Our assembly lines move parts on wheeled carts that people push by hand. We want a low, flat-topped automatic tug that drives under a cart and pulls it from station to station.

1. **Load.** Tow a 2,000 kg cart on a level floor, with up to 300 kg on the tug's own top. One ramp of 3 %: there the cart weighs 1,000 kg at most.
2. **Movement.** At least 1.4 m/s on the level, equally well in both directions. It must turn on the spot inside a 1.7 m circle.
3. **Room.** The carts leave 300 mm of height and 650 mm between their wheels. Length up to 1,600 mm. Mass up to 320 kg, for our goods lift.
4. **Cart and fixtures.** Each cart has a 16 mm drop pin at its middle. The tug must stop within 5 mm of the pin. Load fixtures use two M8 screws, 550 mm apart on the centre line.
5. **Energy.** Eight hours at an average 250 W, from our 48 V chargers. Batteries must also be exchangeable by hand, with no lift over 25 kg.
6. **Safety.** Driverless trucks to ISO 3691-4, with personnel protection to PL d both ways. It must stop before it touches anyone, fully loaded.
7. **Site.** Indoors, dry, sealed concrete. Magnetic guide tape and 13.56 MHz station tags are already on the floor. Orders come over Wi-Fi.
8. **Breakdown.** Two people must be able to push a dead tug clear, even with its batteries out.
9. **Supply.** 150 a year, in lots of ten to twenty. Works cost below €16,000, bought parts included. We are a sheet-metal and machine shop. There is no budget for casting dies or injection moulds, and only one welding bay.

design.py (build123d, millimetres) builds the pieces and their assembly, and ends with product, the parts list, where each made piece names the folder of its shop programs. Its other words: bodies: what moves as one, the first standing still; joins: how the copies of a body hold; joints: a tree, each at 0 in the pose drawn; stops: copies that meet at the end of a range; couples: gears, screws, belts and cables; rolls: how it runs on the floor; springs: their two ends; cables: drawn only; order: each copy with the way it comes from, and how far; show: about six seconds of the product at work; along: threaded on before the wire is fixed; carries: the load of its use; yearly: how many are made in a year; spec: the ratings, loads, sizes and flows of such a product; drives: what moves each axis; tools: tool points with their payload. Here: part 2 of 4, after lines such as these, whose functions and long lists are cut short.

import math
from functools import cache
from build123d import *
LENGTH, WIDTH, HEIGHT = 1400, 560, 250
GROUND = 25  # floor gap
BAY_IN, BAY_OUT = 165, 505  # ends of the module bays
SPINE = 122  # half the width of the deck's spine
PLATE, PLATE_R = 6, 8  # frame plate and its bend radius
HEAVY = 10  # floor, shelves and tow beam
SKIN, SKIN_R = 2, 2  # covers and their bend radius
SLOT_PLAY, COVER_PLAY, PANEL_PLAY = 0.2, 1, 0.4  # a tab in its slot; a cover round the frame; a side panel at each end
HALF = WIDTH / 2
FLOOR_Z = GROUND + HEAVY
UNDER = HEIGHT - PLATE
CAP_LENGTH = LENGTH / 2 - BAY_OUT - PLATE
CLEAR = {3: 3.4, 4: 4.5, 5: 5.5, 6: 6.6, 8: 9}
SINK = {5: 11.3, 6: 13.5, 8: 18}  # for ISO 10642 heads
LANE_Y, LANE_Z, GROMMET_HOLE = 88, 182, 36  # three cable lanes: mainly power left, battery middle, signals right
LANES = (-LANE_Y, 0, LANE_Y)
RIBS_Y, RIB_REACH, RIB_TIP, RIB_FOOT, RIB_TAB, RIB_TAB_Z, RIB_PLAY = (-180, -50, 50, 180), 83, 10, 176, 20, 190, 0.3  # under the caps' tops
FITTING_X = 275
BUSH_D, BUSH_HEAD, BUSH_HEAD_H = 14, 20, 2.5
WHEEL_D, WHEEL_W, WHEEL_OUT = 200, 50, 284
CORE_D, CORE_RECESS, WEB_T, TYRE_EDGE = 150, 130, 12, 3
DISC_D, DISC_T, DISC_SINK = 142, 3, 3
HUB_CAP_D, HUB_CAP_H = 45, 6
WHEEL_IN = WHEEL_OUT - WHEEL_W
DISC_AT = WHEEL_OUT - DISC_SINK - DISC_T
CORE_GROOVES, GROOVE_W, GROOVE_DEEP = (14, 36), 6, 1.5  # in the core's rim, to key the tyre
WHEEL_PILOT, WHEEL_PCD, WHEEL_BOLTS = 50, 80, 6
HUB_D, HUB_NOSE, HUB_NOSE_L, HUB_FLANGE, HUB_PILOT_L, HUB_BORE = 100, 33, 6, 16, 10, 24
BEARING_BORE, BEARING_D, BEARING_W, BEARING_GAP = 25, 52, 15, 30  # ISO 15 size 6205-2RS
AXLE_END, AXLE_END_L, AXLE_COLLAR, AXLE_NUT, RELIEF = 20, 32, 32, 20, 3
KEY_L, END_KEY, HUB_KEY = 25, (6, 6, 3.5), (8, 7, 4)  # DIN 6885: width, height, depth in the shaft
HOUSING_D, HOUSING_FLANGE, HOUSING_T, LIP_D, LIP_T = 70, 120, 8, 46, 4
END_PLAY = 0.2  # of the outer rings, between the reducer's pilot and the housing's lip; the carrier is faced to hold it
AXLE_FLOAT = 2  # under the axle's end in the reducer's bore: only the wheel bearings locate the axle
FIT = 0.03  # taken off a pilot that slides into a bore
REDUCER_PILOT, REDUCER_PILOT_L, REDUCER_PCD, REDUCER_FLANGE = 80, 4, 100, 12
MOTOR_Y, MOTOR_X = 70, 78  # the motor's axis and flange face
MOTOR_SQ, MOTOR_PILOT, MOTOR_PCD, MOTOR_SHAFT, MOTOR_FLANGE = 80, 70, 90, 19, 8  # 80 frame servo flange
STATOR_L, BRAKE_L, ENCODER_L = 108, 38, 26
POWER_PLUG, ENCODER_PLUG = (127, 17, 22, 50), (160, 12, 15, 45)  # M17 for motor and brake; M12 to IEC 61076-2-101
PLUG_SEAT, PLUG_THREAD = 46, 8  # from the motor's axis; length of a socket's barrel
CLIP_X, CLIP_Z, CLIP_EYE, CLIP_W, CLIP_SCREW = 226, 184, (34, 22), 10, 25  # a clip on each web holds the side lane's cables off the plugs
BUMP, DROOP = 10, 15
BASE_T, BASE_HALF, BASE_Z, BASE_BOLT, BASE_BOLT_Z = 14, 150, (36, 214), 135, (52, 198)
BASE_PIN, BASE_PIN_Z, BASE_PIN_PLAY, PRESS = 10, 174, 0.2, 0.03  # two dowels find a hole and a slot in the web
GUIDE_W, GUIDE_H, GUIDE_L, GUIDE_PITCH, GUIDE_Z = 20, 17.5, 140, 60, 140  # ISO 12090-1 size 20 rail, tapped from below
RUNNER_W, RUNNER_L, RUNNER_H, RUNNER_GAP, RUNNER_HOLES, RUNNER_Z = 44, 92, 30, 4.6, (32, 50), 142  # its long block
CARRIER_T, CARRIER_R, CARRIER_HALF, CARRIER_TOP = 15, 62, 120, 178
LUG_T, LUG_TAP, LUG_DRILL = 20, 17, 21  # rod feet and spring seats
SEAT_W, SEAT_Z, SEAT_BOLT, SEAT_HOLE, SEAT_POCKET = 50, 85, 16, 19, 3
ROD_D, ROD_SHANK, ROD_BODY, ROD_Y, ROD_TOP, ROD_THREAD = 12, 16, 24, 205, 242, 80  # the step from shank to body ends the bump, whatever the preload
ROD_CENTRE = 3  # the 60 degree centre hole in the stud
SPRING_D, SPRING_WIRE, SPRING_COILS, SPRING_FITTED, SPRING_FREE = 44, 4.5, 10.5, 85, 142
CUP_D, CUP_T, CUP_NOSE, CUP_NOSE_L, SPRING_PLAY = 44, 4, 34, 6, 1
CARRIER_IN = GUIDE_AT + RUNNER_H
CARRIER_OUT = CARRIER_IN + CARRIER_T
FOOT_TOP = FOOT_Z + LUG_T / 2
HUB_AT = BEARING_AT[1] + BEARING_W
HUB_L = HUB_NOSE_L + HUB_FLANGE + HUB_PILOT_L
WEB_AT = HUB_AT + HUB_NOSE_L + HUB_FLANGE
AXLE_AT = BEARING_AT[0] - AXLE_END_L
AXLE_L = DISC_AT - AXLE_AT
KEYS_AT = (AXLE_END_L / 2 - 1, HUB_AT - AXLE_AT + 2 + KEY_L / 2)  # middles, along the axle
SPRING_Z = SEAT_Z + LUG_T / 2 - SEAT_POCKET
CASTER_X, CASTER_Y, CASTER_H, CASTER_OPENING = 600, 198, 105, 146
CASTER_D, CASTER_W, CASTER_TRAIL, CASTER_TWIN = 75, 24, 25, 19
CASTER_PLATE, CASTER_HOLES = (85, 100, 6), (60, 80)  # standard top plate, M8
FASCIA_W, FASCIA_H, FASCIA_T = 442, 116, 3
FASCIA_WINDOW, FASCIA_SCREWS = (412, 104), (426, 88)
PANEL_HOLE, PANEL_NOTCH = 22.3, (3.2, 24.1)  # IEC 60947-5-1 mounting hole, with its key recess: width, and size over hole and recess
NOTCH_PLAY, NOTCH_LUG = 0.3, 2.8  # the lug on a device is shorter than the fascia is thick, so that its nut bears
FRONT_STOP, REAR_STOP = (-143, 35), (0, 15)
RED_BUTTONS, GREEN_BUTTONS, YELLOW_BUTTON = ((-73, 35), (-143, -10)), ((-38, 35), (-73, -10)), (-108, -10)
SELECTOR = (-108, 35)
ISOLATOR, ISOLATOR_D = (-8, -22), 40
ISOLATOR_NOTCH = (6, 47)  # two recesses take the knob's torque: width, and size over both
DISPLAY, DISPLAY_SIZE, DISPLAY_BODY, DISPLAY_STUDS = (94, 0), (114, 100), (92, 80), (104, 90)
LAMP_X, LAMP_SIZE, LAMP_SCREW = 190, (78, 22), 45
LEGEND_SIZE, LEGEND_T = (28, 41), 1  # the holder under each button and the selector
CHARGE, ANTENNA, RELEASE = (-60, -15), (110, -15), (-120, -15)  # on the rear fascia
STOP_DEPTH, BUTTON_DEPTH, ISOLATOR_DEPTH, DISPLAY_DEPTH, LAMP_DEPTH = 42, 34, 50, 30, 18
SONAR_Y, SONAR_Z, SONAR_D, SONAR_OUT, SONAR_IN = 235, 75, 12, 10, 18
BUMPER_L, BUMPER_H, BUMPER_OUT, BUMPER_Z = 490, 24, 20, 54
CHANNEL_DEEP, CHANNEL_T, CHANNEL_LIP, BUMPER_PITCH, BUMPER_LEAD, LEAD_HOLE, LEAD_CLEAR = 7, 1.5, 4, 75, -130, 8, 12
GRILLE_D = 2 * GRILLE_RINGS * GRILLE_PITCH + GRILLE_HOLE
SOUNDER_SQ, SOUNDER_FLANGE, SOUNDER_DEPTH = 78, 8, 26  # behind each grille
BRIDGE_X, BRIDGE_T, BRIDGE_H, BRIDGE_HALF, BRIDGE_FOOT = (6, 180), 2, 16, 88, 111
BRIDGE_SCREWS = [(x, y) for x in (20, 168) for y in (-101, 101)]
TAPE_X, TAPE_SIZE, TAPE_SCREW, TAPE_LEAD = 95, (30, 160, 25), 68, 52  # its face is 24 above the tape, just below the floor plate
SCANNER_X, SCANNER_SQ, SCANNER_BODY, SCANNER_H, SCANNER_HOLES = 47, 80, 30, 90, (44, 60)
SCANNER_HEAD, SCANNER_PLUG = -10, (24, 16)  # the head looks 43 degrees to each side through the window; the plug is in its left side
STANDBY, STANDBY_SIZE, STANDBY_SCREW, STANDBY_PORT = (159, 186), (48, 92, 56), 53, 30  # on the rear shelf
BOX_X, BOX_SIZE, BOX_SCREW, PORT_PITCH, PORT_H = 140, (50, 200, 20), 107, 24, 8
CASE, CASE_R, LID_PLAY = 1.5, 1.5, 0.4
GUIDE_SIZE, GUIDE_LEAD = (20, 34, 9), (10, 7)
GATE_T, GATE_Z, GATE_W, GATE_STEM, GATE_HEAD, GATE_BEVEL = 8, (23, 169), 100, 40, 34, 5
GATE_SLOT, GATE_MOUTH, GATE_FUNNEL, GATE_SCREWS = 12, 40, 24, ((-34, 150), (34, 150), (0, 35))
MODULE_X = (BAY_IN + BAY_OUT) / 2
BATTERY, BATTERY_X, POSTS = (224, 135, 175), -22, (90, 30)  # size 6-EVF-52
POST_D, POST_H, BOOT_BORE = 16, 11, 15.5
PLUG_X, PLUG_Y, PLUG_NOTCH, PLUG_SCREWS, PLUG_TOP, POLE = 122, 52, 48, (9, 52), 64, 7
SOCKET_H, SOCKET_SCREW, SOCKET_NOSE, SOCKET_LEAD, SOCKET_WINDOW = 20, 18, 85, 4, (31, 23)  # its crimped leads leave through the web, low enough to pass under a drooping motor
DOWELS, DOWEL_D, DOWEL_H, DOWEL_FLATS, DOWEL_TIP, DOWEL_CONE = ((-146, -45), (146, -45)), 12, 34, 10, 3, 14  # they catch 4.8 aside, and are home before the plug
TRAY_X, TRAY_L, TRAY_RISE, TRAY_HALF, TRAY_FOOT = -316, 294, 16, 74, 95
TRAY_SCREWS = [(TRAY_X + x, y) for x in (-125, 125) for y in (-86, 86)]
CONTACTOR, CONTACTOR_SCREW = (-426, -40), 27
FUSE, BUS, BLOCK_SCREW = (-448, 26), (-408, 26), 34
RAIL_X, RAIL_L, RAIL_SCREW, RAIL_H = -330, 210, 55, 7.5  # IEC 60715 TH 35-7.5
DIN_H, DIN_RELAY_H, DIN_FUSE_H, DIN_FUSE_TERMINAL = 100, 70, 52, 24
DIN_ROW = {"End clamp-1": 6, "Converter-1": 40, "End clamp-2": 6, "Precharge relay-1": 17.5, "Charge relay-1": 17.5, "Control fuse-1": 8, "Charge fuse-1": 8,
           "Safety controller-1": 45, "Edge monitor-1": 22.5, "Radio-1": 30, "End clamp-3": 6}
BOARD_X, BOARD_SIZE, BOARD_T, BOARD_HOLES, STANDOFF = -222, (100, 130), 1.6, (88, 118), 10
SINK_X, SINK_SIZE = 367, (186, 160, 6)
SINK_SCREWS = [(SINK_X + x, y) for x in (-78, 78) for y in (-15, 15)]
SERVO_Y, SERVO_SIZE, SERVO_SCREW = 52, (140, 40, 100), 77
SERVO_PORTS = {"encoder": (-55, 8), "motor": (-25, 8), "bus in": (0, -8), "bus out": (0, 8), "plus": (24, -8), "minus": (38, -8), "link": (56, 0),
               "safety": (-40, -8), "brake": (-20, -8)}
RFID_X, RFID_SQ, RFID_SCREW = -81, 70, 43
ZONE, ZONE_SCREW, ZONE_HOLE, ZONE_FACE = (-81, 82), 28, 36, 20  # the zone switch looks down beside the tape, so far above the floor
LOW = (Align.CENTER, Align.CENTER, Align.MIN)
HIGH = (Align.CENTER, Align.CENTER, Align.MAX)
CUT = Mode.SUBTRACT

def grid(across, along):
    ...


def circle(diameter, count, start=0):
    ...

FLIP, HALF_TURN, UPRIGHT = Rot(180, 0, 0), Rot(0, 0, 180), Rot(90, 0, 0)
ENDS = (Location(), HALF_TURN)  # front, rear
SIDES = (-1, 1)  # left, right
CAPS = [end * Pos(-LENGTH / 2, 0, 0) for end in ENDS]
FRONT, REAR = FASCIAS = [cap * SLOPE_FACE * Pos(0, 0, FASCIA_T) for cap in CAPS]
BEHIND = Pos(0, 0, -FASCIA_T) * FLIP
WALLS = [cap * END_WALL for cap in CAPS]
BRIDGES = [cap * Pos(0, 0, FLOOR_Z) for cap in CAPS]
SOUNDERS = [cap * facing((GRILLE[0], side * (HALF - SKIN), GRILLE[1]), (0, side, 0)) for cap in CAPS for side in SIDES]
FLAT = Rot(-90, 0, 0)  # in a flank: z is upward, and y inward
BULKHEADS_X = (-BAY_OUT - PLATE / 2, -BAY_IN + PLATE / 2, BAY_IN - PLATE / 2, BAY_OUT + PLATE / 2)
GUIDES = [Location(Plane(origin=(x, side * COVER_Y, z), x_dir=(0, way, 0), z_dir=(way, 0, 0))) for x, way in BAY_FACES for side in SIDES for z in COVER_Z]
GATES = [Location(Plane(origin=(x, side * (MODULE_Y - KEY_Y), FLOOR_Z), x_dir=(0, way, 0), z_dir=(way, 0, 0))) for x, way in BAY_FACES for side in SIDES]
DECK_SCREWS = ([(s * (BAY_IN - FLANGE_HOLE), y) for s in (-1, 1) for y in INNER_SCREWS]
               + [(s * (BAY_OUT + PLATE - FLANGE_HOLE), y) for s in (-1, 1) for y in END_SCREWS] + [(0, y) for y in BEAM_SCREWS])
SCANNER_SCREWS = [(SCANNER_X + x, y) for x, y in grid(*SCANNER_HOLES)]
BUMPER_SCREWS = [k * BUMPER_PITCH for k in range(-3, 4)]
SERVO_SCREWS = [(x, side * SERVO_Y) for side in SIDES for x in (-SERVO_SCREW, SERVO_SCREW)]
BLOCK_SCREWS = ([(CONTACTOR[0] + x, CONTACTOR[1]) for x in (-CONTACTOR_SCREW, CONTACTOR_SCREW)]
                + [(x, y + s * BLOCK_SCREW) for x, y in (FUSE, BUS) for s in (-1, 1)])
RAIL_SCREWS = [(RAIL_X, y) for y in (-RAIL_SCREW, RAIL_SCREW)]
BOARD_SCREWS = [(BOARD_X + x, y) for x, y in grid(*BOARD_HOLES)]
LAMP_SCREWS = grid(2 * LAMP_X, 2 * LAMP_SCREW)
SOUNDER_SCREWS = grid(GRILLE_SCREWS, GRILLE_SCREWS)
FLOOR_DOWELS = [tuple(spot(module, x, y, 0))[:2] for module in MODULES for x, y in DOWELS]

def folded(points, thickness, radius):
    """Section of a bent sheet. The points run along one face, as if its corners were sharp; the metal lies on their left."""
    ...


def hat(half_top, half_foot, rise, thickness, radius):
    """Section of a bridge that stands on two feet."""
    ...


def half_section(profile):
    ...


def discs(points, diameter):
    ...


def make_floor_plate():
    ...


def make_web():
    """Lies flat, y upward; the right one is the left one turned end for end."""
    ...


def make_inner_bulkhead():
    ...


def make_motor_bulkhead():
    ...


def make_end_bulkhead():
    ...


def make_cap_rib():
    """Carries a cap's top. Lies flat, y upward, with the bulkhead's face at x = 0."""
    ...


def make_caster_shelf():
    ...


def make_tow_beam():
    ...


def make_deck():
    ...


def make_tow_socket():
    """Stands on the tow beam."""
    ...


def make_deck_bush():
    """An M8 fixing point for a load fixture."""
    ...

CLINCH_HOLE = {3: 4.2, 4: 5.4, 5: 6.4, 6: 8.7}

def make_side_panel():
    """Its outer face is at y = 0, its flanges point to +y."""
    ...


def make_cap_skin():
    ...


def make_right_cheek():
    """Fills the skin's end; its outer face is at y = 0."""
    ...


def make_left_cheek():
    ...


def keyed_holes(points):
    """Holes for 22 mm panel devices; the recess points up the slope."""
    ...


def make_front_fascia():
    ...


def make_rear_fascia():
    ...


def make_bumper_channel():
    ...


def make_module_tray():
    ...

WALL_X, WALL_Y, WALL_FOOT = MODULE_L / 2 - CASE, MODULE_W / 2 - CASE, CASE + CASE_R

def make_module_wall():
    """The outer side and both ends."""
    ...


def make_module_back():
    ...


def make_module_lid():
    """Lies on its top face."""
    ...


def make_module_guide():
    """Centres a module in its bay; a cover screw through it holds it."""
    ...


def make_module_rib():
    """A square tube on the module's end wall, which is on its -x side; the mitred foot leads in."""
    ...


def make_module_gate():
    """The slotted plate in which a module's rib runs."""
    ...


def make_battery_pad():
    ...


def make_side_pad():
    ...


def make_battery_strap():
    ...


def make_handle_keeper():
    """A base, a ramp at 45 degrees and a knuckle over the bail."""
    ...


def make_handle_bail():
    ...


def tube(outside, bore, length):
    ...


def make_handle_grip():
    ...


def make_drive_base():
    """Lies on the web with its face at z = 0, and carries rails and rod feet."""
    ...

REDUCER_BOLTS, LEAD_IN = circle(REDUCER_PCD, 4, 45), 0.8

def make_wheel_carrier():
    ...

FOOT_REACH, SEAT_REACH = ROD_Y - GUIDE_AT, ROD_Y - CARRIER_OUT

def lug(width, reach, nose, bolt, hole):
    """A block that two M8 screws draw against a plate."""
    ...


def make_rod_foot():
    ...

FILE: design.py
def make_spring_seat():
    with BuildPart() as seat:
        add(lug(SEAT_W, SEAT_REACH, SEAT_W / 2, SEAT_BOLT, SEAT_HOLE))
        with Locations((0, 0, LUG_T / 2)):
            Hole((SPRING_D + SPRING_PLAY) / 2, SEAT_POCKET)
    return seat.part


ROD_FOOT, ROD_STEP, ROD_L = LUG_T - 1, SPRING_Z + BUMP - FOOT_TOP, ROD_TOP - FOOT_TOP
ROD_NECK, ROD_RELIEF = ROD_D - 2.6, 4
GUIDE_ROD = [(0, -ROD_FOOT), (ROD_D, -ROD_FOOT, 1), (ROD_D, -ROD_RELIEF), (ROD_NECK, -ROD_RELIEF), (ROD_NECK, 0), (ROD_SHANK, 0), (ROD_SHANK, ROD_STEP),
             (ROD_BODY, ROD_STEP), (ROD_BODY, ROD_L - ROD_THREAD, 2), (ROD_D, ROD_L - ROD_THREAD), (ROD_D, ROD_L, 1),
             (ROD_CENTRE, ROD_L), (0, ROD_L - ROD_CENTRE / 2 / math.tan(math.radians(30)))]
SPRING_CUP = [(ROD_D + 0.5, 0), (CUP_D, 0), (CUP_D, CUP_T, 0.5), (CUP_NOSE, CUP_T), (CUP_NOSE, CUP_T + CUP_NOSE_L, 1), (ROD_D + 0.5, CUP_T + CUP_NOSE_L)]


def turned(profile):
    with BuildPart() as piece:
        revolve(half_section(profile), Axis.Z)
    return piece.part


def make_guide_rod():
    """Stands on its foot, and holds the spring's top down."""
    return turned(GUIDE_ROD)


def make_spring_cup():
    return turned(SPRING_CUP)


def make_spring():
    return tube(SPRING_D, SPRING_D - 2 * SPRING_WIRE, SPRING_FITTED)


# ---------------------------------------------------------------- Axle and wheel
SPIGOT_L = CARRIER_T - REDUCER_PILOT_L - 0.3
HOUSING_L = HUB_AT + END_PLAY - CARRIER_OUT
BEARING_HOUSING = [(BEARING_D, -SPIGOT_L, 1), (REDUCER_PILOT - FIT, -SPIGOT_L, 1), (REDUCER_PILOT - FIT, 0), (HOUSING_FLANGE, 0, 0.5),
                   (HOUSING_FLANGE, HOUSING_T, 0.5), (HOUSING_D, HOUSING_T), (HOUSING_D, HOUSING_L + LIP_T, 1), (LIP_D, HOUSING_L + LIP_T),
                   (LIP_D, HOUSING_L), (BEARING_D, HOUSING_L)]
BEARING_SPACER = [(LIP_D, 0), (BEARING_D - 0.3, 0), (BEARING_D - 0.3, BEARING_GAP, 0.5), (LIP_D, BEARING_GAP)]
JOURNAL = BEARING_BORE + 0.01  # k6
COLLAR_AT, SEAT_AT, THREAD_AT = AXLE_END_L + BEARING_W, HUB_AT - AXLE_AT - 0.3, HUB_AT + HUB_L - AXLE_AT
AXLE_TAP, AXLE_DRILL = 14, 19
AXLE = [(0, 0), (AXLE_END - FIT, 0, 1), (AXLE_END - FIT, AXLE_END_L), (JOURNAL, AXLE_END_L, 0.5), (JOURNAL, COLLAR_AT), (AXLE_COLLAR, COLLAR_AT),
        (AXLE_COLLAR, COLLAR_AT + BEARING_GAP), (JOURNAL, COLLAR_AT + BEARING_GAP), (JOURNAL, SEAT_AT), (HUB_BORE - FIT, SEAT_AT),
        (HUB_BORE - FIT, THREAD_AT - RELIEF, 0.5), (AXLE_NUT - 2.2, THREAD_AT - RELIEF), (AXLE_NUT - 2.2, THREAD_AT), (AXLE_NUT, THREAD_AT),
        (AXLE_NUT, AXLE_L, 1), (6, AXLE_L), (6, AXLE_L - AXLE_TAP), (5, AXLE_L - AXLE_TAP), (5, AXLE_L - AXLE_DRILL), (0, AXLE_L - AXLE_DRILL - 1)]
HUB = [(HUB_BORE, 0, 0.5), (HUB_NOSE, 0, 0.5), (HUB_NOSE, HUB_NOSE_L), (HUB_D, HUB_NOSE_L, 0.5), (HUB_D, HUB_L - HUB_PILOT_L, 0.5),
       (WHEEL_PILOT - FIT, HUB_L - HUB_PILOT_L), (WHEEL_PILOT - FIT, HUB_L, 1), (HUB_BORE, HUB_L, 0.5)]
CORE_WEB = WEB_AT - WHEEL_IN
RIM = [(CORE_D, 0), *[(CORE_D - 2 * deep, z + s * GROOVE_W / 2) for z in CORE_GROOVES for deep, s in ((0, -1), (GROOVE_DEEP, -1), (GROOVE_DEEP, 1), (0, 1))],
       (CORE_D, WHEEL_W)]
WHEEL_CORE = [(WHEEL_PILOT, CORE_WEB, 1), (CORE_RECESS, CORE_WEB), (CORE_RECESS, 0, 1), *RIM, (DISC_D + 0.6, WHEEL_W, 1),
              (DISC_D + 0.6, DISC_AT - WHEEL_IN), (CORE_RECESS, DISC_AT - WHEEL_IN), (CORE_RECESS, CORE_WEB + WEB_T), (WHEEL_PILOT, CORE_WEB + WEB_T)]
HUB_CAP = [(CLEAR[6], 0), (HUB_CAP_D, 0), (HUB_CAP_D, HUB_CAP_H, 1), (CLEAR[6], HUB_CAP_H, (SINK[6] - CLEAR[6]) / 2)]
WHEEL_HOLES = circle(WHEEL_PCD, WHEEL_BOLTS, 30)
KEYS = ((END_KEY, AXLE_END, KEYS_AT[0]), (HUB_KEY, HUB_BORE, KEYS_AT[1]))


def make_bearing_housing():
    with BuildPart() as housing:
        revolve(half_section(BEARING_HOUSING), Axis.Z)
        extrude(discs(REDUCER_BOLTS, CLEAR[8]), amount=HOUSING_T, mode=CUT)
    return housing.part


def make_bearing_spacer():
    return turned(BEARING_SPACER)


def make_axle():
    with BuildPart() as axle:
        revolve(half_section(AXLE), Axis.Z)
        for (width, _, depth), shaft, middle in KEYS:
            with BuildSketch(Plane.YZ.offset(shaft / 2 - depth)):
                with Locations((0, middle)):
                    SlotOverall(KEY_L, width, rotation=90)
            extrude(amount=depth, mode=CUT)
    return axle.part


HUB_KEYWAY = HUB_BORE / 2 + 3.3


def make_hub():
    with BuildPart() as hub:
        revolve(half_section(HUB), Axis.Z)
        extrude(discs(WHEEL_HOLES, 8), amount=HUB_L, mode=CUT)
        Box(HUB_KEYWAY, HUB_KEY[0], HUB_L, align=(Align.MIN, Align.CENTER, Align.MIN), mode=CUT)
    return hub.part


def make_wheel_core():
    with BuildPart() as core:
        revolve(half_section(WHEEL_CORE), Axis.Z)
        extrude(discs(WHEEL_HOLES, CLEAR[8]), amount=WHEEL_W, mode=CUT)
    return core.part


def make_tyre():
    """Grey non-marking solid rubber of 75 Shore A, vulcanised onto the core's blasted and primed rim."""
    with BuildPart() as tyre:
        revolve(half_section([(WHEEL_D, 0), (WHEEL_D, WHEEL_W), *RIM[::-1]]), Axis.Z)
        fillet(tyre.edges().filter_by(GeomType.CIRCLE).group_by(SortBy.RADIUS)[-1], TYRE_EDGE)
    return tyre.part


def make_wheel_disc():
    return tube(DISC_D, CLEAR[6], DISC_T)


def make_hub_cap():
    return turned(HUB_CAP)


# ---------------------------------------------------------------- Carriers of the electrics
def make_control_tray():
    with BuildPart() as tray:
        with BuildSketch(Plane.YZ):
            add(hat(TRAY_HALF, TRAY_FOOT, TRAY_RISE, SKIN, SKIN_R))
        extrude(amount=TRAY_L / 2, both=True)
        with BuildSketch():
            for places, size in ((TRAY_SCREWS, CLEAR[5]), (BLOCK_SCREWS + RAIL_SCREWS, CLINCH_HOLE[4]), (BOARD_SCREWS, 4.2)):
                add(discs([(x - TRAY_X, y) for x, y in places], size))
        extrude(amount=TRAY_RISE, mode=CUT)
    return tray.part


def make_heat_plate():
    """Spreads the servo drives' heat into the floor plate."""
    with BuildPart() as plate:
        with BuildSketch():
            RectangleRounded(*SINK_SIZE[:2], 6)
            add(discs([(x - SINK_X, y) for x, y in SINK_SCREWS], CLEAR[5]), mode=CUT)
            add(discs(SERVO_SCREWS, 4), mode=CUT)
        extrude(amount=SINK_SIZE[2])
    return plate.part


def make_sensor_bridge():
    """Non-magnetic; it covers the floor's opening. The tape sensor hangs under it, the scanner stands on it."""
    with BuildPart() as bridge:
        with BuildSketch(Plane.YZ.offset(BRIDGE_X[0])):
            add(hat(BRIDGE_HALF, BRIDGE_FOOT, BRIDGE_H, BRIDGE_T, BRIDGE_T))
        extrude(amount=BRIDGE_X[1] - BRIDGE_X[0])
        with BuildSketch():
            add(discs(BRIDGE_SCREWS, CLINCH_HOLE[5]))
            add(discs(SCANNER_SCREWS, CLEAR[4]))
            add(discs([(TAPE_X, TAPE_LEAD)], 12))
            add(discs([(TAPE_X, -TAPE_SCREW), (TAPE_X, TAPE_SCREW)], CLEAR[4]))
        extrude(amount=BRIDGE_H, mode=CUT)
    return bridge.part


def make_control_board():
    with BuildPart() as board:
        with BuildSketch():
            Rectangle(*BOARD_SIZE)
            add(discs(grid(*BOARD_HOLES), 3.2), mode=CUT)
        extrude(amount=BOARD_T)
    return board.part


# ---------------------------------------------------------------- Standard parts
CAP_HEADS = {3: (5.5, 2.5), 4: (7, 3), 5: (8.5, 4), 6: (10, 5), 8: (13, 6)}  # head, key
BUTTON_HEADS = {3: (5.7, 1.65, 2), 4: (7.6, 2.2, 2.5), 5: (9.5, 2.75, 3), 6: (10.5, 3.3, 4)}  # head, height, key


def socket_screw(head, d, length, top, key):
    with BuildPart() as screw:
        revolve(half_section([(0, -length), (d, -length, 0.1 * d), *head, (0, top)]), Axis.Z)
        with BuildSketch(Plane.XY.offset(top)):
            RegularPolygon(key / 2, 6, major_radius=False)
        extrude(amount=-0.4 * d, mode=CUT)
    return screw.part


@cache
def cap_screw(d, length):
    head, key = CAP_HEADS[d]
    return socket_screw([(d, 0), (head, 0), (head, d, 0.1 * d)], d, length, d, key)


@cache
def button_screw(d, length):
    head, high, key = BUTTON_HEADS[d]
    return socket_screw([(d, 0), (head, 0), (head, 0.15 * high), (0.8 * head, 0.65 * high), (0.5 * head, high)], d, length, high, key)


@cache
def sunk_screw(d, length):
    return socket_screw([(d, -0.62 * d), (2.24 * d, 0)], d, length, 0, CAP_HEADS[d][1] - 1)


@cache
def set_screw(d, length):
    return socket_screw([(d, 0)], d, length, 0, d / 2)


@cache
def nut(d, flats, high):
    with BuildPart() as piece:
        with BuildSketch():
            RegularPolygon(flats / 2, 6, major_radius=False)
            Circle(d / 2, mode=CUT)
        extrude(amount=high)
    return piece.part


@cache
def clinch_nut(d):
    body, high = {3: (6.3, 1.5), 4: (7.9, 2), 5: (8.7, 2), 6: (11, 4)}[d]
    return turned([(d, -0.9), (CLINCH_HOLE[d], -0.9), (CLINCH_HOLE[d], 0), (body, 0), (body, high), (d, high)])


def make_axle_nut():
    with BuildPart() as piece:
        revolve(half_section([(AXLE_NUT, 0), (35, 0, 0.5), (35, 7), (30, 7), (30, 11, 1), (AXLE_NUT, 11)]), Axis.Z)
        with PolarLocations(17.5, 4):
            Box(4, 5, 7, align=LOW, mode=CUT)
    return piece.part


def pin(d, length):
    return turned([(0, 0), (d, 0, 0.1 * d), (d, length, 0.1 * d), (0, length)])


def make_locating_pin():
    with BuildPart() as dowel:
        revolve(half_section([(0, -HEAVY), (8, -HEAVY, 0.5), (8, 0), (DOWEL_D, 0), (DOWEL_D, DOWEL_H - DOWEL_CONE), (DOWEL_TIP, DOWEL_H), (0, DOWEL_H)]), Axis.Z)
        with Locations((-DOWEL_FLATS, 0, DOWEL_H - DOWEL_CONE - 4), (DOWEL_FLATS, 0, DOWEL_H - DOWEL_CONE - 4)):
            Box(DOWEL_FLATS, DOWEL_D, DOWEL_H, align=LOW, mode=CUT)
    return dowel.part


def key(width, height, _):
    """Lies along z, with its underside at x = 0."""
    with BuildPart() as piece:
        with BuildSketch(Plane.YZ):
            SlotOverall(KEY_L, width, rotation=90)
        extrude(amount=height)
    return piece.part


def make_inner_ring():
    return turned([(BEARING_BORE, 0, 0.6), (33.6, 0), (33.6, BEARING_W), (BEARING_BORE, BEARING_W, 0.6)])


def make_outer_ring():
    return turned([(34.1, 0), (BEARING_D, 0, 0.6), (BEARING_D, BEARING_W, 0.6), (34.1, BEARING_W)])


def make_grommet(bore, hole, sheet, lip):
    a, rim = sheet / 2, hole + 3
    return turned([(bore, -a - lip), (rim, -a - lip, 0.8), (rim, -a), (hole, -a), (hole, a), (rim, a), (rim, a + lip, 0.8), (bore, a + lip)])


# ---------------------------------------------------------------- Bought drive units
BEVEL = MOTOR_Y - CARRIER_IN  # the input axis, from the output flange
MOTOR_BOLTS = circle(MOTOR_PCD, 4, 45)
OUTPUT_BEARING, COUPLING_AT = (-48, -38), 18  # the output's own bearing; the coupling's set screw, from the motor's flange


def rail_section(play=0):
    a, top = GUIDE_W / 2 + play, GUIDE_H + play
    half = [(a, 0), (a, 5), (a - 3, 8), (a - 3, 10), (a, 13), (a, top - 2), (a - 2, top)]
    with BuildSketch(Plane.XZ) as section:
        Polygon(*half, *[(-x, z) for x, z in half[::-1]], align=None)
    return section.sketch


def make_guide_rail():
    with BuildPart() as rail:
        extrude(rail_section(), amount=GUIDE_L / 2, both=True)
        extrude(discs([(0, n * GUIDE_PITCH) for n in (-1, 0, 1)], 6), amount=10, mode=CUT)
    return rail.part


def make_guide_block():
    with BuildPart() as block:
        with Locations((0, 0, RUNNER_GAP)):
            Box(RUNNER_W, RUNNER_L - 26, RUNNER_H - RUNNER_GAP, align=LOW)
            Box(RUNNER_W - 1, RUNNER_L, RUNNER_H - RUNNER_GAP - 1, align=LOW)
        extrude(rail_section(0.03), amount=RUNNER_L, both=True, mode=CUT)
        with BuildSketch(Plane.XY.offset(RUNNER_H)):
            add(discs(grid(*RUNNER_HOLES), 5))
        extrude(amount=-6.5, mode=CUT)
    return block.part


def make_reducer_case():
    with BuildPart() as case:
        with BuildSketch():
            RectangleRounded(90, 90, 6)
        extrude(amount=-REDUCER_FLANGE)
        revolve(half_section([(0, BEVEL), (80, BEVEL), (80, -54), (77, -54), (77, -52), (80, -52), (80, -32), (77, -32), (77, -30), (80, -30), (80, 0),
                              (REDUCER_PILOT - FIT, 0), (REDUCER_PILOT - FIT, REDUCER_PILOT_L, 0.5), (0, REDUCER_PILOT_L)]), Axis.Z)
        with BuildSketch(Plane.XY.offset(BEVEL)):
            RectangleRounded(82, 82, 8)
        extrude(amount=41, both=True)
        inlet = Plane(origin=(MOTOR_X, 0, BEVEL), x_dir=(0, 1, 0), z_dir=(1, 0, 0))
        with BuildSketch(inlet):
            Circle(34)
        extrude(amount=-MOTOR_X)
        with BuildSketch(inlet):
            RectangleRounded(MOTOR_SQ, MOTOR_SQ, 5)
        extrude(amount=-30)
        near, far = OUTPUT_BEARING[0] - 0.05, OUTPUT_BEARING[1] + 0.05
        revolve(half_section([(0, BEVEL - 20), (62, BEVEL - 20), (62, BEVEL + 28), (32.2, BEVEL + 28), (32.2, near), (44.2, near), (44.2, far), (32.2, far),
                              (32.2, 2), (LIP_D, 2), (LIP_D, 5), (0, 5)]), Axis.Z, mode=CUT)
        for size, depth in ((32.2, MOTOR_X), (MOTOR_PILOT, 3.5)):
            with BuildSketch(inlet):
                Circle(size / 2)
            extrude(amount=-depth, mode=CUT)
        with BuildSketch(inlet):
            add(discs(MOTOR_BOLTS, 6))
        extrude(amount=-16, mode=CUT)
        extrude(discs(REDUCER_BOLTS, 8), amount=-REDUCER_FLANGE, mode=CUT)
        with Locations(Pos(MOTOR_X - COUPLING_AT, 0, BEVEL) * UPRIGHT):
            Cylinder(4, MOTOR_SQ, mode=CUT)
    return case.part


def make_reducer_output():
    bottom, (near, far) = AXLE_AT - CARRIER_IN - AXLE_FLOAT, OUTPUT_BEARING
    with BuildPart() as shaft:
        revolve(half_section([(0, BEVEL + 9), (22, BEVEL + 9), (54, BEVEL + 16), (54, BEVEL + 24), (32, BEVEL + 24), (32, near), (44, near), (44, far), (32, far),
                              (32, 3), (AXLE_END, 3, 0.5), (AXLE_END, bottom), (0, bottom)]), Axis.Z)
        with Locations((0, 0, bottom)):
            Box(AXLE_END / 2 + 2.8, END_KEY[0], 40, align=(Align.MIN, Align.CENTER, Align.MIN), mode=CUT)
    return shaft.part


def make_reducer_input():
    """In the motor's frame: the pinion and its keyed hub."""
    with BuildPart() as shaft:
        revolve(half_section([(MOTOR_SHAFT, 5, 0.5), (32, 5), (32, 44), (20, 44), (20, 52), (28, 52), (16, 66), (0, 66), (0, 37), (MOTOR_SHAFT, 37)]), Axis.Z)
        Box(MOTOR_SHAFT / 2 + 2.8, 6, 37, align=(Align.MIN, Align.CENTER, Align.MIN), mode=CUT)
        with Locations(Pos(0, 0, COUPLING_AT) * UPRIGHT):
            Cylinder(2.5, 20, align=HIGH, mode=CUT)
    return shaft.part


def motor_section():
    with BuildSketch() as section:
        Rectangle(MOTOR_SQ, MOTOR_SQ)
        with Locations(*grid(MOTOR_SQ, MOTOR_SQ)):
            RectangleRounded(31, 31, 6, mode=CUT)
    return section.sketch


def plug_seat(plug):
    """In the motor's frame; z is upward."""
    return Pos(0, PLUG_SEAT, -plug[0]) * FLAT


def motor_socket(plug):
    size = plug[1]
    with BuildPart() as socket:
        with Locations(plug_seat(plug)):
            Box(size + 6, size + 6, 18, align=HIGH)
            Cylinder(size / 2, PLUG_THREAD, align=LOW)
    return socket.part


def round_plug(plug):
    """Lock ring, body and cable gland."""
    _, size, d, length = plug
    return turned([(0, PLUG_THREAD + 1), (size, PLUG_THREAD + 1), (size, 0, 0.5), (d, 0, 0.5), (d, 16, 0.5), (d - 2, 16), (d - 2, length - 12), (d - 5, length - 10),
                   (d - 5, length, 1.5), (0, length)])


def make_motor_stator():
    with BuildPart() as stator:
        extrude(motor_section(), amount=-STATOR_L)
        with BuildSketch():
            RectangleRounded(MOTOR_SQ, MOTOR_SQ, 5)
            add(discs(MOTOR_BOLTS, CLEAR[6]), mode=CUT)
        extrude(amount=-MOTOR_FLANGE)
        Cylinder((MOTOR_PILOT - FIT) / 2, 3, align=LOW)
        revolve(half_section([(0, -STATOR_L), (45, -STATOR_L), (45, -18), (MOTOR_SHAFT + 0.1, -18), (MOTOR_SHAFT + 0.1, 3), (0, 3)]), Axis.Z, mode=CUT)
    return stator.part


def make_motor_rotor():
    tail = -STATOR_L - BRAKE_L
    with BuildPart() as rotor:
        revolve(half_section([(0, tail - 14), (8, tail - 14), (8, tail + 2), (15, tail + 2), (15, 4 - STATOR_L), (44, 4 - STATOR_L), (44, -18.2),
                              (MOTOR_SHAFT, -18.2), (MOTOR_SHAFT, 35, 1), (0, 35)]), Axis.Z)
        with Locations((MOTOR_SHAFT / 2 - 3.5, 0, 21)):
            add(key(*END_KEY))
    return rotor.part


def make_motor_brake():
    with BuildPart() as brake:
        with BuildSketch(Plane.XY.offset(-STATOR_L)):
            add(motor_section())
            Circle(7.55, mode=CUT)
        extrude(amount=-BRAKE_L)
        add(motor_socket(POWER_PLUG))
    return brake.part


def make_motor_encoder():
    top = -STATOR_L - BRAKE_L
    with BuildPart() as encoder:
        revolve(half_section([(0, top - ENCODER_L), (68, top - ENCODER_L, 3), (68, top), (9, top), (9, top - 16), (0, top - 16)]), Axis.Z)
        add(motor_socket(ENCODER_PLUG))
    return encoder.part


def make_caster_plate():
    under = CASTER_H - CASTER_PLATE[2]
    with BuildPart() as plate:
        with BuildSketch(Plane.XY.offset(under)):
            RectangleRounded(*CASTER_PLATE[:2], 8)
            add(discs(grid(*CASTER_HOLES), CLEAR[8]), mode=CUT)
        extrude(amount=CASTER_PLATE[2])
        revolve(half_section([(0, 79), (30, 79), (30, 82.9), (20, 82.9), (20, 91), (66, 91, 2), (66, under), (0, under)]), Axis.Z)
    return plate.part


def make_caster_fork():
    reach = CASTER_TWIN + CASTER_W / 2
    with BuildPart() as fork:
        with BuildSketch(Plane.XZ):
            Polygon((-24, 83), (-24, 72), (CASTER_TRAIL - 11, 29), (CASTER_TRAIL + 14, 36), (31, 83), align=None)
            with Locations((CASTER_TRAIL, CASTER_D / 2)):
                Circle(15)
        extrude(amount=CASTER_TWIN - CASTER_W / 2 - 0.2, both=True)
        with Locations((0, 0, 83)):
            Cylinder(33, 7.95, align=LOW)
            Cylinder(10.05, 8, align=LOW, mode=CUT)
            Cylinder(16, 5, align=HIGH, mode=CUT)
        with Locations(Pos(CASTER_TRAIL, 0, CASTER_D / 2) * UPRIGHT):
            Cylinder(5.97, 2 * reach)
            with Locations((0, 0, 1.4 - reach), (0, 0, reach - 1.4)):
                Cylinder(10, 2.8)
    return fork.part


def make_caster_wheel():
    a = CASTER_W / 2
    return turned([(12, -a), (CASTER_D, -a, 2), (CASTER_D, a, 2), (55, a), (52, a - 3), (12, a - 3)])


# ---------------------------------------------------------------- Bought electrics
POST_Z = BATTERY[2] + 6


def make_battery():
    with BuildPart() as battery:
        Box(*BATTERY, align=LOW)
        fillet(battery.edges().filter_by(Axis.Z), 5)
        with BuildSketch(Plane.XY.offset(BATTERY[2] - 22)):
            Rectangle(BATTERY[0] + 2, BATTERY[1] + 2)
            RectangleRounded(BATTERY[0] - 2, BATTERY[1] - 2, 5, mode=CUT)
        extrude(amount=2, mode=CUT)
        with Locations(*[(s * POSTS[0], POSTS[1], BATTERY[2]) for s in (-1, 1)]):
            Cylinder(POST_D / 2, POST_H, align=LOW)
        with Locations((0, -40, BATTERY[2])):
            with GridLocations(34, 0, 6, 1):
                Cylinder(9, 2, align=LOW)
    return battery.part


def make_terminal_boot():
    with BuildPart() as boot:
        revolve(half_section([(BOOT_BORE, 0), (POST_D + 6, 0), (POST_D + 6, POST_H + 3, 1.5), (0, POST_H + 3), (0, POST_H), (BOOT_BORE, POST_H)]), Axis.Z)
        with Locations((POST_D / 2 + 2, 3, 2)):
            Box(10, 10, POST_H - 3, align=LOW, mode=CUT)
    return boot.part


def make_battery_plug():
    deep = WALL_Y - CASE - PLUG_Y
    with BuildPart() as plug:
        with Locations((0, (deep - 12) / 2, SOCKET_H)):
            Box(30, deep + 12, PLUG_TOP - SOCKET_H - 6, align=LOW)
        with Locations((-POLE, 0, SOCKET_H), (POLE, 0, SOCKET_H)):
            Cylinder(5.5, PLUG_TOP - SOCKET_H, align=LOW)
            Cylinder(3.05, 16, align=LOW, mode=CUT)
        with BuildSketch(Plane.XZ.offset(-deep)):
            add(discs([(s * PLUG_SCREWS[0], PLUG_SCREWS[1]) for s in (-1, 1)], 4))
        extrude(amount=10, mode=CUT)
    return plug.part


def make_battery_socket():
    """Its contacts are crimped inside the housing and stand 14 above it."""
    with BuildPart() as socket:
        with BuildSketch():
            RectangleRounded(45, 28, 3)
            add(discs([(-SOCKET_SCREW, 0), (SOCKET_SCREW, 0)], CLEAR[4]), mode=CUT)
        extrude(amount=4)
        with Locations((0, -14, 0)):
            Box(27, SOCKET_NOSE - PLUG_Y + 14, SOCKET_H, align=(Align.CENTER, Align.MIN, Align.MIN))
        with Locations((-POLE, 0, 0), (POLE, 0, 0)):
            add(turned([(0, 0), (6, 0), (6, SOCKET_H + 14, 2), (0, SOCKET_H + 14)]))
    return socket.part


def panel_body(depth, front):
    """A 22 mm panel device: threaded barrel with its lug, contact block and plug behind, and the given rows in front."""
    with BuildPart() as device:
        revolve(half_section([(0, -depth), (9, -depth), (9, 6 - depth), (20, 6 - depth), (20, -16), (22, -16), (22, 0), *front]), Axis.Z)
        Box(PANEL_NOTCH[0] - NOTCH_PLAY, PANEL_NOTCH[1] - PANEL_HOLE / 2 - NOTCH_PLAY, NOTCH_LUG, align=(Align.CENTER, Align.MIN, Align.MAX))
    return device.part


def make_button():
    return panel_body(BUTTON_DEPTH, [(26, 0), (26, 5, 1), (22, 5), (22, 9), (17, 11), (0, 12)])


def make_selector():
    with BuildPart() as selector:
        add(panel_body(BUTTON_DEPTH, [(26, 0), (26, 5, 1), (21, 5), (21, 7, 0.5), (0, 7)]))
        with BuildSketch(Plane.XY.offset(7)):
            SlotOverall(21, 6, rotation=90)
        extrude(amount=10)
    return selector.part


def make_legend_holder():
    with BuildPart() as holder:
        with BuildSketch():
            with Locations((0, LEGEND_SIZE[0] / 2)):
                RectangleRounded(*LEGEND_SIZE, 2, align=HIGH[1:])
            add(keyed_holes([(0, 0)]), mode=CUT)
        extrude(amount=LEGEND_T)
    return holder.part


def make_release_switch():
    with BuildPart() as switch:
        add(panel_body(BUTTON_DEPTH, [(28, 0), (28, 6, 1), (20, 6), (20, 9, 1), (0, 9)]))
        with Locations((0, 0, 9)):
            Box(2, 9, 6, align=HIGH, mode=CUT)
    return switch.part


def make_stop_body():
    return panel_body(STOP_DEPTH, [(24, 0), (24, 4), (16, 4), (16, 18), (0, 18)])


def make_stop_collar():
    return turned([(24, 0), (40, 0), (40, 3), (35, 6), (24, 6)])


def make_stop_head():
    return turned([(0, 18), (16, 18), (16, 14), (20, 14), (24, 18), (30, 21), (30, 26), (25, 30), (14, 32), (0, 32.5)])


def make_charge_socket():
    return panel_body(BUTTON_DEPTH, [(30, 0), (30, 3), (26, 3), (26, 12, 1), (20, 12), (20, 2), (0, 2)])


def make_socket_cap():
    return turned([(25.2, 4), (31, 4), (31, 14, 1), (0, 14), (0, 12), (25.2, 12)])


def make_antenna():
    return panel_body(BUTTON_DEPTH, [(48, 0), (48, 9), (40, 15), (0, 16)])


def make_isolator_body():
    with BuildPart() as body:
        revolve(half_section([(0, 9 - ISOLATOR_DEPTH), (38, 9 - ISOLATOR_DEPTH), (38, -16), (ISOLATOR_D, -16), (ISOLATOR_D, 0), (58, 0), (58, 5, 1),
                              (12, 5), (12, 18, 1), (0, 18)]), Axis.Z)
        with Locations((-9, 0, -ISOLATOR_DEPTH), (9, 0, -ISOLATOR_DEPTH)):
            Box(11, 16, 9, align=LOW)
        Box(ISOLATOR_NOTCH[0] - NOTCH_PLAY, ISOLATOR_NOTCH[1] - 2 * NOTCH_PLAY, NOTCH_LUG, align=HIGH)
    return body.part


def make_isolator_knob():
    return turned([(0, 18), (12, 18), (12, 5), (56, 5), (55, 17), (51, 24), (40, 24), (40, 20), (0, 20)])


def make_isolator_cap():
    return turned([(0, 20), (40, 20), (40, 24), (50, 24), (48, 34), (42, 39), (0, 41)])

def make_display():
    with BuildPart() as display:
        with BuildSketch():
            RectangleRounded(*DISPLAY_SIZE, 2)
        extrude(amount=2)
        with BuildSketch(Plane.XY.offset(2)):
            Rectangle(DISPLAY_SIZE[0] - 14, DISPLAY_SIZE[1] - 20)
        extrude(amount=-0.4, mode=CUT)
        with BuildSketch():
            RectangleRounded(*DISPLAY_BODY, 3)
        extrude(amount=6 - DISPLAY_DEPTH)
        Cylinder(5, DISPLAY_DEPTH, align=HIGH)
        extrude(discs(grid(*DISPLAY_STUDS), 3), amount=-8)
    return display.part


def make_lamp():
    with BuildPart() as lamp:
        with BuildSketch(Plane.XY.offset(-1)):
            SlotOverall(LAMP_SIZE[0] - 0.6, LAMP_SIZE[1] - 0.6, rotation=90)
        extrude(amount=-11)
        with BuildSketch(Plane.XY.offset(-FASCIA_T)):
            RectangleRounded(LAMP_SIZE[1] + 4, 2 * LAMP_SCREW + 10, 5)
            add(discs([(0, -LAMP_SCREW), (0, LAMP_SCREW)], CLEAR[3]), mode=CUT)
        extrude(amount=-3)
        with Locations((0, 0, -LAMP_DEPTH)):
            Cylinder(4, 8, align=LOW)
    return lamp.part


def make_sonar():
    return turned([(0, -SONAR_IN), (9, -SONAR_IN), (9, 4 - SONAR_IN), (SONAR_D, 4 - SONAR_IN), (SONAR_D, 0), (16, 0), (16, SONAR_OUT, 1.5), (0, SONAR_OUT)])


def bulb_section():
    a = BUMPER_H / 2
    with BuildSketch() as section:
        with Locations((0, BUMPER_OUT - a)):
            Circle(a)
        with Locations((0, CHANNEL_DEEP)):
            Rectangle(2 * BUMPER_H, BUMPER_H, align=HIGH[1:], mode=CUT)
    return section.sketch


def make_bumper_strip():
    a = BUMPER_H / 2
    with BuildPart() as strip:
        with BuildSketch(Plane.YZ):
            add(bulb_section())
            with Locations((0, CHANNEL_DEEP)):
                Rectangle(2 * (a - CHANNEL_LIP), 3, align=HIGH[1:])
            with Locations((0, CHANNEL_DEEP - CHANNEL_T)):
                Rectangle(2 * (a - CHANNEL_T), 2, align=HIGH[1:])
            with Locations((0, BUMPER_OUT - 7)):
                Circle(4, mode=CUT)
        extrude(amount=BUMPER_L / 2, both=True)
    return strip.part


def make_bumper_end():
    with BuildPart() as end:
        with BuildSketch(Plane.YZ):
            add(bulb_section())
            Rectangle(BUMPER_H - 0.2, CHANNEL_DEEP, align=LOW[1:])
        extrude(amount=6)
        with BuildSketch(Plane.YZ):
            with Locations((0, BUMPER_OUT - 7)):
                Circle(4)
        extrude(amount=-12)
    return end.part


def make_tape_sensor():
    with BuildPart() as sensor:
        Box(*TAPE_SIZE, align=HIGH)
        fillet(sensor.edges().filter_by(Axis.Z), 3)
        extrude(discs([(0, -TAPE_SCREW), (0, TAPE_SCREW)], 4), amount=-11, mode=CUT)
        with Locations((0, TAPE_LEAD)):
            Cylinder(5, 10, align=LOW)
    return sensor.part


def make_scanner():
    with BuildPart() as scanner:
        with BuildSketch():
            RectangleRounded(SCANNER_SQ, SCANNER_SQ, 4)
        extrude(amount=SCANNER_BODY)
        with Locations((SCANNER_HEAD, 0)):
            add(turned([(0, SCANNER_BODY), (48, SCANNER_BODY), (58, SCANNER_H - 12), (60, SCANNER_H - 12), (60, SCANNER_H, 2), (0, SCANNER_H)]))
        extrude(discs(grid(*SCANNER_HOLES), 4), amount=9, mode=CUT)
        with Locations(Pos(SCANNER_PLUG[0], -SCANNER_SQ / 2, SCANNER_PLUG[1]) * UPRIGHT):
            Cylinder(7, 16)
    return scanner.part


def lugged(length, width, screw, size, along):
    """The foot of a unit that two screws hold, in a row along x or y."""
    with BuildPart() as foot:
        with BuildSketch():
            RectangleRounded(length, width, 3, rotation=along)
            add(discs(circle(2 * screw, 2, along), CLEAR[size]), mode=CUT)
        extrude(amount=3)
    return foot.part


def make_io_box():
    with BuildPart() as box:
        add(lugged(2 * BOX_SCREW + 14, 24, BOX_SCREW, 5, 90))
        Box(*BOX_SIZE, align=LOW)
        with GridLocations(PORT_PITCH, PORT_PITCH, 2, 8):
            Cylinder(6, BOX_SIZE[2] + PORT_H, align=LOW)
    return box.part


def make_standby_battery():
    with BuildPart() as battery:
        add(lugged(2 * STANDBY_SCREW + 14, 24, STANDBY_SCREW, 5, 90))
        Box(*STANDBY_SIZE, align=LOW)
        with Locations((-12, -STANDBY_PORT), (-12, STANDBY_PORT)):
            Cylinder(6, STANDBY_SIZE[2] + PORT_H, align=LOW)
    return battery.part


CONTACTOR_H, FUSE_H, BUS_H, BUS_PITCH = 68, 34, 26, 14


def make_contactor():
    with BuildPart() as contactor:
        add(lugged(2 * CONTACTOR_SCREW + 12, 30, CONTACTOR_SCREW, 4, 0))
        Cylinder(21, CONTACTOR_H - 10, align=LOW)
        with Locations((0, -11), (0, 11), (14, 0)):
            Cylinder(4.5, CONTACTOR_H, align=LOW)
    return contactor.part


def make_fuse_holder():
    with BuildPart() as holder:
        add(lugged(2 * BLOCK_SCREW + 12, 24, BLOCK_SCREW, 4, 90))
        Box(24, 56, 18, align=LOW)
        Box(14, 24, FUSE_H - 6, align=LOW)
        with Locations((0, -20), (0, 20)):
            Cylinder(6, FUSE_H, align=LOW)
    return holder.part


def make_bus_block():
    with BuildPart() as block:
        add(lugged(2 * BLOCK_SCREW + 12, 22, BLOCK_SCREW, 4, 90))
        Box(22, 56, 16, align=LOW)
        with GridLocations(0, BUS_PITCH, 1, 4):
            Cylinder(4.5, BUS_H, align=LOW)
    return block.part


def make_rail():
    with BuildPart() as rail:
        with BuildSketch(Plane.XZ):
            add(folded([(-17.5, RAIL_H - 1), (-13.5, RAIL_H - 1), (-13.5, 0), (13.5, 0), (13.5, RAIL_H - 1), (17.5, RAIL_H - 1)], 1, 0.5))
        extrude(amount=RAIL_L / 2, both=True)
        extrude(discs([(0, -RAIL_SCREW), (0, RAIL_SCREW)], CLEAR[4]), amount=1, mode=CUT)
    return rail.part


DIN_TERMINALS = (-38, -22, 22, 38)


def din_unit(name, deep=96, high=DIN_H, terminals=DIN_TERMINALS):
    """A housing that clips on the rail, with its terminals on top."""
    width = DIN_ROW[name]
    with BuildPart() as unit:
        with BuildSketch(Plane.XZ):
            with Locations((0, RAIL_H - 3)):
                Rectangle(deep, high - RAIL_H - 5, align=LOW[1:])
            with Locations((0, RAIL_H)):
                Rectangle(35, 1, align=HIGH[1:], mode=CUT)
                Rectangle(33.6, 4, align=HIGH[1:], mode=CUT)
        extrude(amount=width / 2, both=True)
        with Locations(*[(x, 0, high) for x in terminals]):
            Box(12, max(width - 4, 5), 8, align=HIGH)
    return unit.part


def make_servo_drive():
    length, width, high = SERVO_SIZE
    with BuildPart() as drive:
        add(lugged(2 * SERVO_SCREW + 14, width, SERVO_SCREW, 4, 0))
        Box(*SERVO_SIZE, align=LOW)
        with Locations((0, -width / 2, high / 2), (0, width / 2, high / 2)):
            with GridLocations(12, 0, 10, 1):
                Box(6, 8, high - 24, mode=CUT)
        with Locations(*[(x, y, high) for x, y in SERVO_PORTS.values()]):
            Box(12, 13, PORT_H, align=LOW)
    return drive.part


def make_rfid_reader():
    with BuildPart() as reader:
        add(lugged(2 * RFID_SCREW + 12, 30, RFID_SCREW, 4, 90))
        with BuildSketch(Plane.XY.offset(-HEAVY)):
            RectangleRounded(RFID_SQ, RFID_SQ, 5)
        extrude(amount=HEAVY + 20)
        Cylinder(6, 30, align=LOW)
    return reader.part


def make_zone_switch():
    with BuildPart() as switch:
        add(lugged(2 * ZONE_SCREW + 12, 16, ZONE_SCREW, 4, 0))
        Cylinder(21, 24, align=LOW)
        Cylinder(4, 30, align=LOW)
        Cylinder(ZONE_HOLE / 2 - 0.5, FLOOR_Z - ZONE_FACE, align=HIGH)
    return switch.part


def make_sounder():
    """Its face lies on the cheek, behind the grille."""
    with BuildPart() as sounder:
        with BuildSketch():
            RectangleRounded(SOUNDER_SQ, SOUNDER_SQ, 6)
            add(discs(SOUNDER_SCREWS, 4), mode=CUT)
        extrude(amount=-SOUNDER_FLANGE)
        Cylinder(GRILLE_D / 2 + 4, SOUNDER_DEPTH - 6, align=HIGH)
        Cylinder(4, SOUNDER_DEPTH, align=HIGH)
        revolve(half_section([(0, -8), (20, -10), (GRILLE_D, -2), (GRILLE_D, 0), (0, 0)]), Axis.Z, mode=CUT)
    return sounder.part


def make_harness_clip():
    """Stands on the web; the cables run through it along x."""
    high, deep = CLIP_EYE
    with BuildPart() as clip:
        add(lugged(2 * CLIP_SCREW + 10, CLIP_W, CLIP_SCREW, 4, 90))
        with BuildSketch(Plane.YZ):
            with Locations((0, 3 + deep / 2)):
                RectangleRounded(high + 4, deep + 4, 5)
                RectangleRounded(high, deep, 3, mode=CUT)
        extrude(amount=CLIP_W / 2, both=True)
    return clip.part


if __name__ == "__main__":
    web, end_bulkhead, shelf = make_web(), make_end_bulkhead(), make_caster_shelf()
    deck_bush, side_panel, cap_skin, left_cheek, right_cheek = make_deck_bush(), make_side_panel(), make_cap_skin(), make_left_cheek(), make_right_cheek()
    cap_rib, channel, strip, bumper_end, sonar = make_cap_rib(), make_bumper_channel(), make_bumper_strip(), make_bumper_end(), make_sonar()
    tray, wall, back, lid, guide = make_module_tray(), make_module_wall(), make_module_back(), make_module_lid(), make_module_guide()
    pad, battery, strap, plug, socket = make_battery_pad(), make_battery(), make_battery_strap(), make_battery_plug(), make_battery_socket()
    side_pad, keeper, bail, grip = make_side_pad(), make_handle_keeper(), make_handle_bail(), make_handle_grip()
    module_rib, gate, boot, legend_holder = make_module_rib(), make_module_gate(), make_terminal_boot(), make_legend_holder()
    base, guide_rail, guide_block, carrier, base_pin = make_drive_base(), make_guide_rail(), make_guide_block(), make_wheel_carrier(), pin(BASE_PIN, BASE_T + PLATE)
    foot, seat, rod, spring = make_rod_foot(), make_spring_seat(), make_guide_rod(), make_spring()
    cup, housing, spacer, axle, hub = make_spring_cup(), make_bearing_housing(), make_bearing_spacer(), make_axle(), make_hub()
    core, tyre, disc, hub_cap = make_wheel_core(), make_tyre(), make_wheel_disc(), make_hub_cap()
    inner_ring, outer_ring, axle_nut = make_inner_ring(), make_outer_ring(), make_axle_nut()
    grommet, lead_grommet = make_grommet(30, GROMMET_HOLE, PLATE, 2), make_grommet(4, LEAD_HOLE, SKIN, 1.5)
    end_key, hub_key, dowel, stud, standoff = key(*END_KEY), key(*HUB_KEY), make_locating_pin(), pin(5, 12), tube(4.2, 3, STANDOFF)
    case, output, pinion = make_reducer_case(), make_reducer_output(), make_reducer_input()
    stator, rotor, brake, encoder = make_motor_stator(), make_motor_rotor(), make_motor_brake(), make_motor_encoder()
    motor_plug, encoder_plug, clip, sounder = round_plug(POWER_PLUG), round_plug(ENCODER_PLUG), make_harness_clip(), make_sounder()
    caster_plate, fork, caster_wheel = make_caster_plate(), make_caster_fork(), make_caster_wheel()
    button, stop_body, stop_collar, stop_head, lamp = make_button(), make_stop_body(), make_stop_collar(), make_stop_head(), make_lamp()
    bridge, tape_sensor, scanner, io_box, servo = make_sensor_bridge(), make_tape_sensor(), make_scanner(), make_io_box(), make_servo_drive()
    fuse_terminal, end_clamp = din_unit("Control fuse-1", 64, DIN_FUSE_H, (-DIN_FUSE_TERMINAL, 0, DIN_FUSE_TERMINAL)), din_unit("End clamp-1", 48, 35, (0,))
    stops = [FRONT * Pos(*FRONT_STOP), REAR * Pos(*REAR_STOP)]
    buttons = (*RED_BUTTONS, *GREEN_BUTTONS, YELLOW_BUTTON, SELECTOR)
    ringed = [FRONT * Pos(*p) for p in (FRONT_STOP, *buttons)] + [REAR * Pos(*p) for p in (REAR_STOP, CHARGE, ANTENNA, RELEASE)]
    cup_z = SPRING_Z + SPRING_FITTED + CUP_T

    assembly = Compound(children=[
        Pos(0, 0, GROUND) * make_floor_plate(),  # Floor plate-1
        *[end * Pos(0, PLATE - SPINE, 0) * UPRIGHT * web for end in ENDS],  # Web
        Pos(-BAY_IN, 0, 0) * make_inner_bulkhead(),  # Inner bulkhead-1
        HALF_TURN * Pos(-BAY_IN, 0, 0) * make_motor_bulkhead(),  # Motor bulkhead-1
        *[end * Pos(-BAY_OUT - PLATE, 0, 0) * end_bulkhead for end in ENDS],  # End bulkhead
        *[cap * Pos(0, 0, CASTER_H) * shelf for cap in CAPS],  # Caster shelf
        *[cap * Pos(CAP_LENGTH, y, 0) * UPRIGHT * cap_rib for cap in CAPS for y in RIBS_Y],  # Cap rib
        Pos(0, 0, UNDER - HEAVY) * make_tow_beam(),  # Tow beam-1
        *[Pos(x, y, LANE_Z) * Rot(0, 90, 0) * grommet for x in BULKHEADS_X for y in LANES],  # Grommet
        *[Pos(x, y, FLOOR_Z) * dowel for x, y in FLOOR_DOWELS],  # Module dowel

        Pos(0, 0, UNDER) * make_deck(),  # Deck-1
        *[Pos(x, y, HEIGHT) * sunk_screw(6, 16) for x, y in DECK_SCREWS],  # Deck screw
        Pos(0, 0, UNDER) * make_tow_socket(),  # Tow socket-1
        *[end * Pos(-FITTING_X, 0, HEIGHT) * deck_bush for end in ENDS],  # Deck bush
        *[end * Pos(-FITTING_X, 0, UNDER) * FLIP * nut(BUSH_D, 21, 7) for end in ENDS],  # Bush nut
        *[end * Pos(0, -HALF, 0) * side_panel for end in ENDS],  # Side panel
        *[place * guide for place in GUIDES],  # Module guide
        *[place * Pos(0, 0, GUIDE_SIZE[2]) * sunk_screw(6, 25) for place in GUIDES],  # Cover screw
        *[place * Pos(0, 0, -PLATE - SKIN - PANEL_PLAY * (abs(place.position.X) < MODULE_X)) * FLIP * clinch_nut(6) for place in GUIDES],  # Cover nut
        *[place * gate for place in GATES],  # Module gate
        *[place * Pos(x, y, GATE_T) * sunk_screw(6, 16) for place in GATES for x, y in GATE_SCREWS],  # Gate screw

        *[cap * cap_skin for cap in CAPS],  # Cap skin
        *[cap * Pos(0, -HALF, 0) * left_cheek for cap in CAPS],  # Left cheek
        *[cap * Pos(0, HALF, 0) * right_cheek for cap in CAPS],  # Right cheek
        *[w * Pos(x, BUMPER_Z, -SKIN) * FLIP * clinch_nut(3) for w in WALLS for x in BUMPER_SCREWS],  # Bumper nut
        *[f * Pos(x, y, -SKIN) * BEHIND * clinch_nut(4) for f in FASCIAS for x, y in grid(*FASCIA_SCREWS)],  # Fascia nut
        *[w * Pos(-BUMPER_LEAD, BUMPER_Z, -SKIN / 2) * lead_grommet for w in WALLS],  # Lead grommet
        *[w * Pos(0, BUMPER_Z, 0) * channel for w in WALLS],  # Bumper channel
        *[w * Pos(x, BUMPER_Z, CHANNEL_T) * button_screw(3, 6) for w in WALLS for x in BUMPER_SCREWS],  # Bumper screw
        *[w * Pos(0, BUMPER_Z, 0) * strip for w in WALLS],  # Bumper strip
        *[w * Pos(0, BUMPER_Z, 0) * turn * Pos(BUMPER_L / 2, 0, 0) * bumper_end for w in WALLS for turn in ENDS],  # Bumper end
        *[w * Pos(s * SONAR_Y, SONAR_Z, 0) * sonar for w in WALLS for s in SIDES],  # Ultrasonic sensor
        *[w * Pos(s * SONAR_Y, SONAR_Z, -SKIN) * FLIP * nut(SONAR_D, 17, 4) for w in WALLS for s in SIDES],  # Sensor nut
        *[place * sounder for place in SOUNDERS],  # Sounder
        *[place * Pos(x, y, SKIN) * button_screw(4, 8) for place in SOUNDERS for x, y in SOUNDER_SCREWS],  # Sounder screw
        FRONT * make_front_fascia(),  # Front fascia-1
        REAR * make_rear_fascia(),  # Rear fascia-1
        *[f * Pos(x, y) * button_screw(4, 8) for f in FASCIAS for x, y in grid(*FASCIA_SCREWS)],  # Fascia screw
        *[f * Pos(s * LAMP_X, 0) * lamp for f in FASCIAS for s in SIDES],  # Lamp
        *[f * Pos(x, y, -3) * BEHIND * button_screw(3, 6) for f in FASCIAS for x, y in LAMP_SCREWS],  # Lamp screw
        *[place * stop_body for place in stops],  # Stop switch
        *[place * stop_collar for place in stops],  # Stop collar
        *[place * stop_head for place in stops],  # Stop mushroom
        *[FRONT * Pos(*p) * legend_holder for p in buttons],  # Legend holder
        *[FRONT * Pos(*p, LEGEND_T) * button for p in RED_BUTTONS],  # Red button
        *[FRONT * Pos(*p, LEGEND_T) * button for p in GREEN_BUTTONS],  # Green button
        FRONT * Pos(*YELLOW_BUTTON, LEGEND_T) * button,  # Yellow button-1
        FRONT * Pos(*SELECTOR, LEGEND_T) * make_selector(),  # Selector-1
        *[place * BEHIND * nut(22, 26, 5) for place in ringed],  # Ring nut
        FRONT * Pos(*ISOLATOR) * make_isolator_body(),  # Isolator-1
        FRONT * Pos(*ISOLATOR) * make_isolator_knob(),  # Isolator knob-1
        FRONT * Pos(*ISOLATOR) * make_isolator_cap(),  # Isolator cap-1
        FRONT * Pos(*ISOLATOR) * BEHIND * nut(ISOLATOR_D, 46, 6),  # Isolator nut-1
        FRONT * Pos(*DISPLAY) * make_display(),  # Display-1
        *[FRONT * Pos(*DISPLAY) * Pos(x, y) * BEHIND * nut(3, 5.5, 2.4) for x, y in grid(*DISPLAY_STUDS)],  # Display nut
        REAR * Pos(*CHARGE) * make_charge_socket(),  # Charging socket-1
        REAR * Pos(*CHARGE) * make_socket_cap(),  # Socket cap-1
        REAR * Pos(*RELEASE) * make_release_switch(),  # Brake release switch-1
        REAR * Pos(*ANTENNA) * make_antenna(),  # Antenna-1

        *[place * bridge for place in BRIDGES],  # Sensor bridge
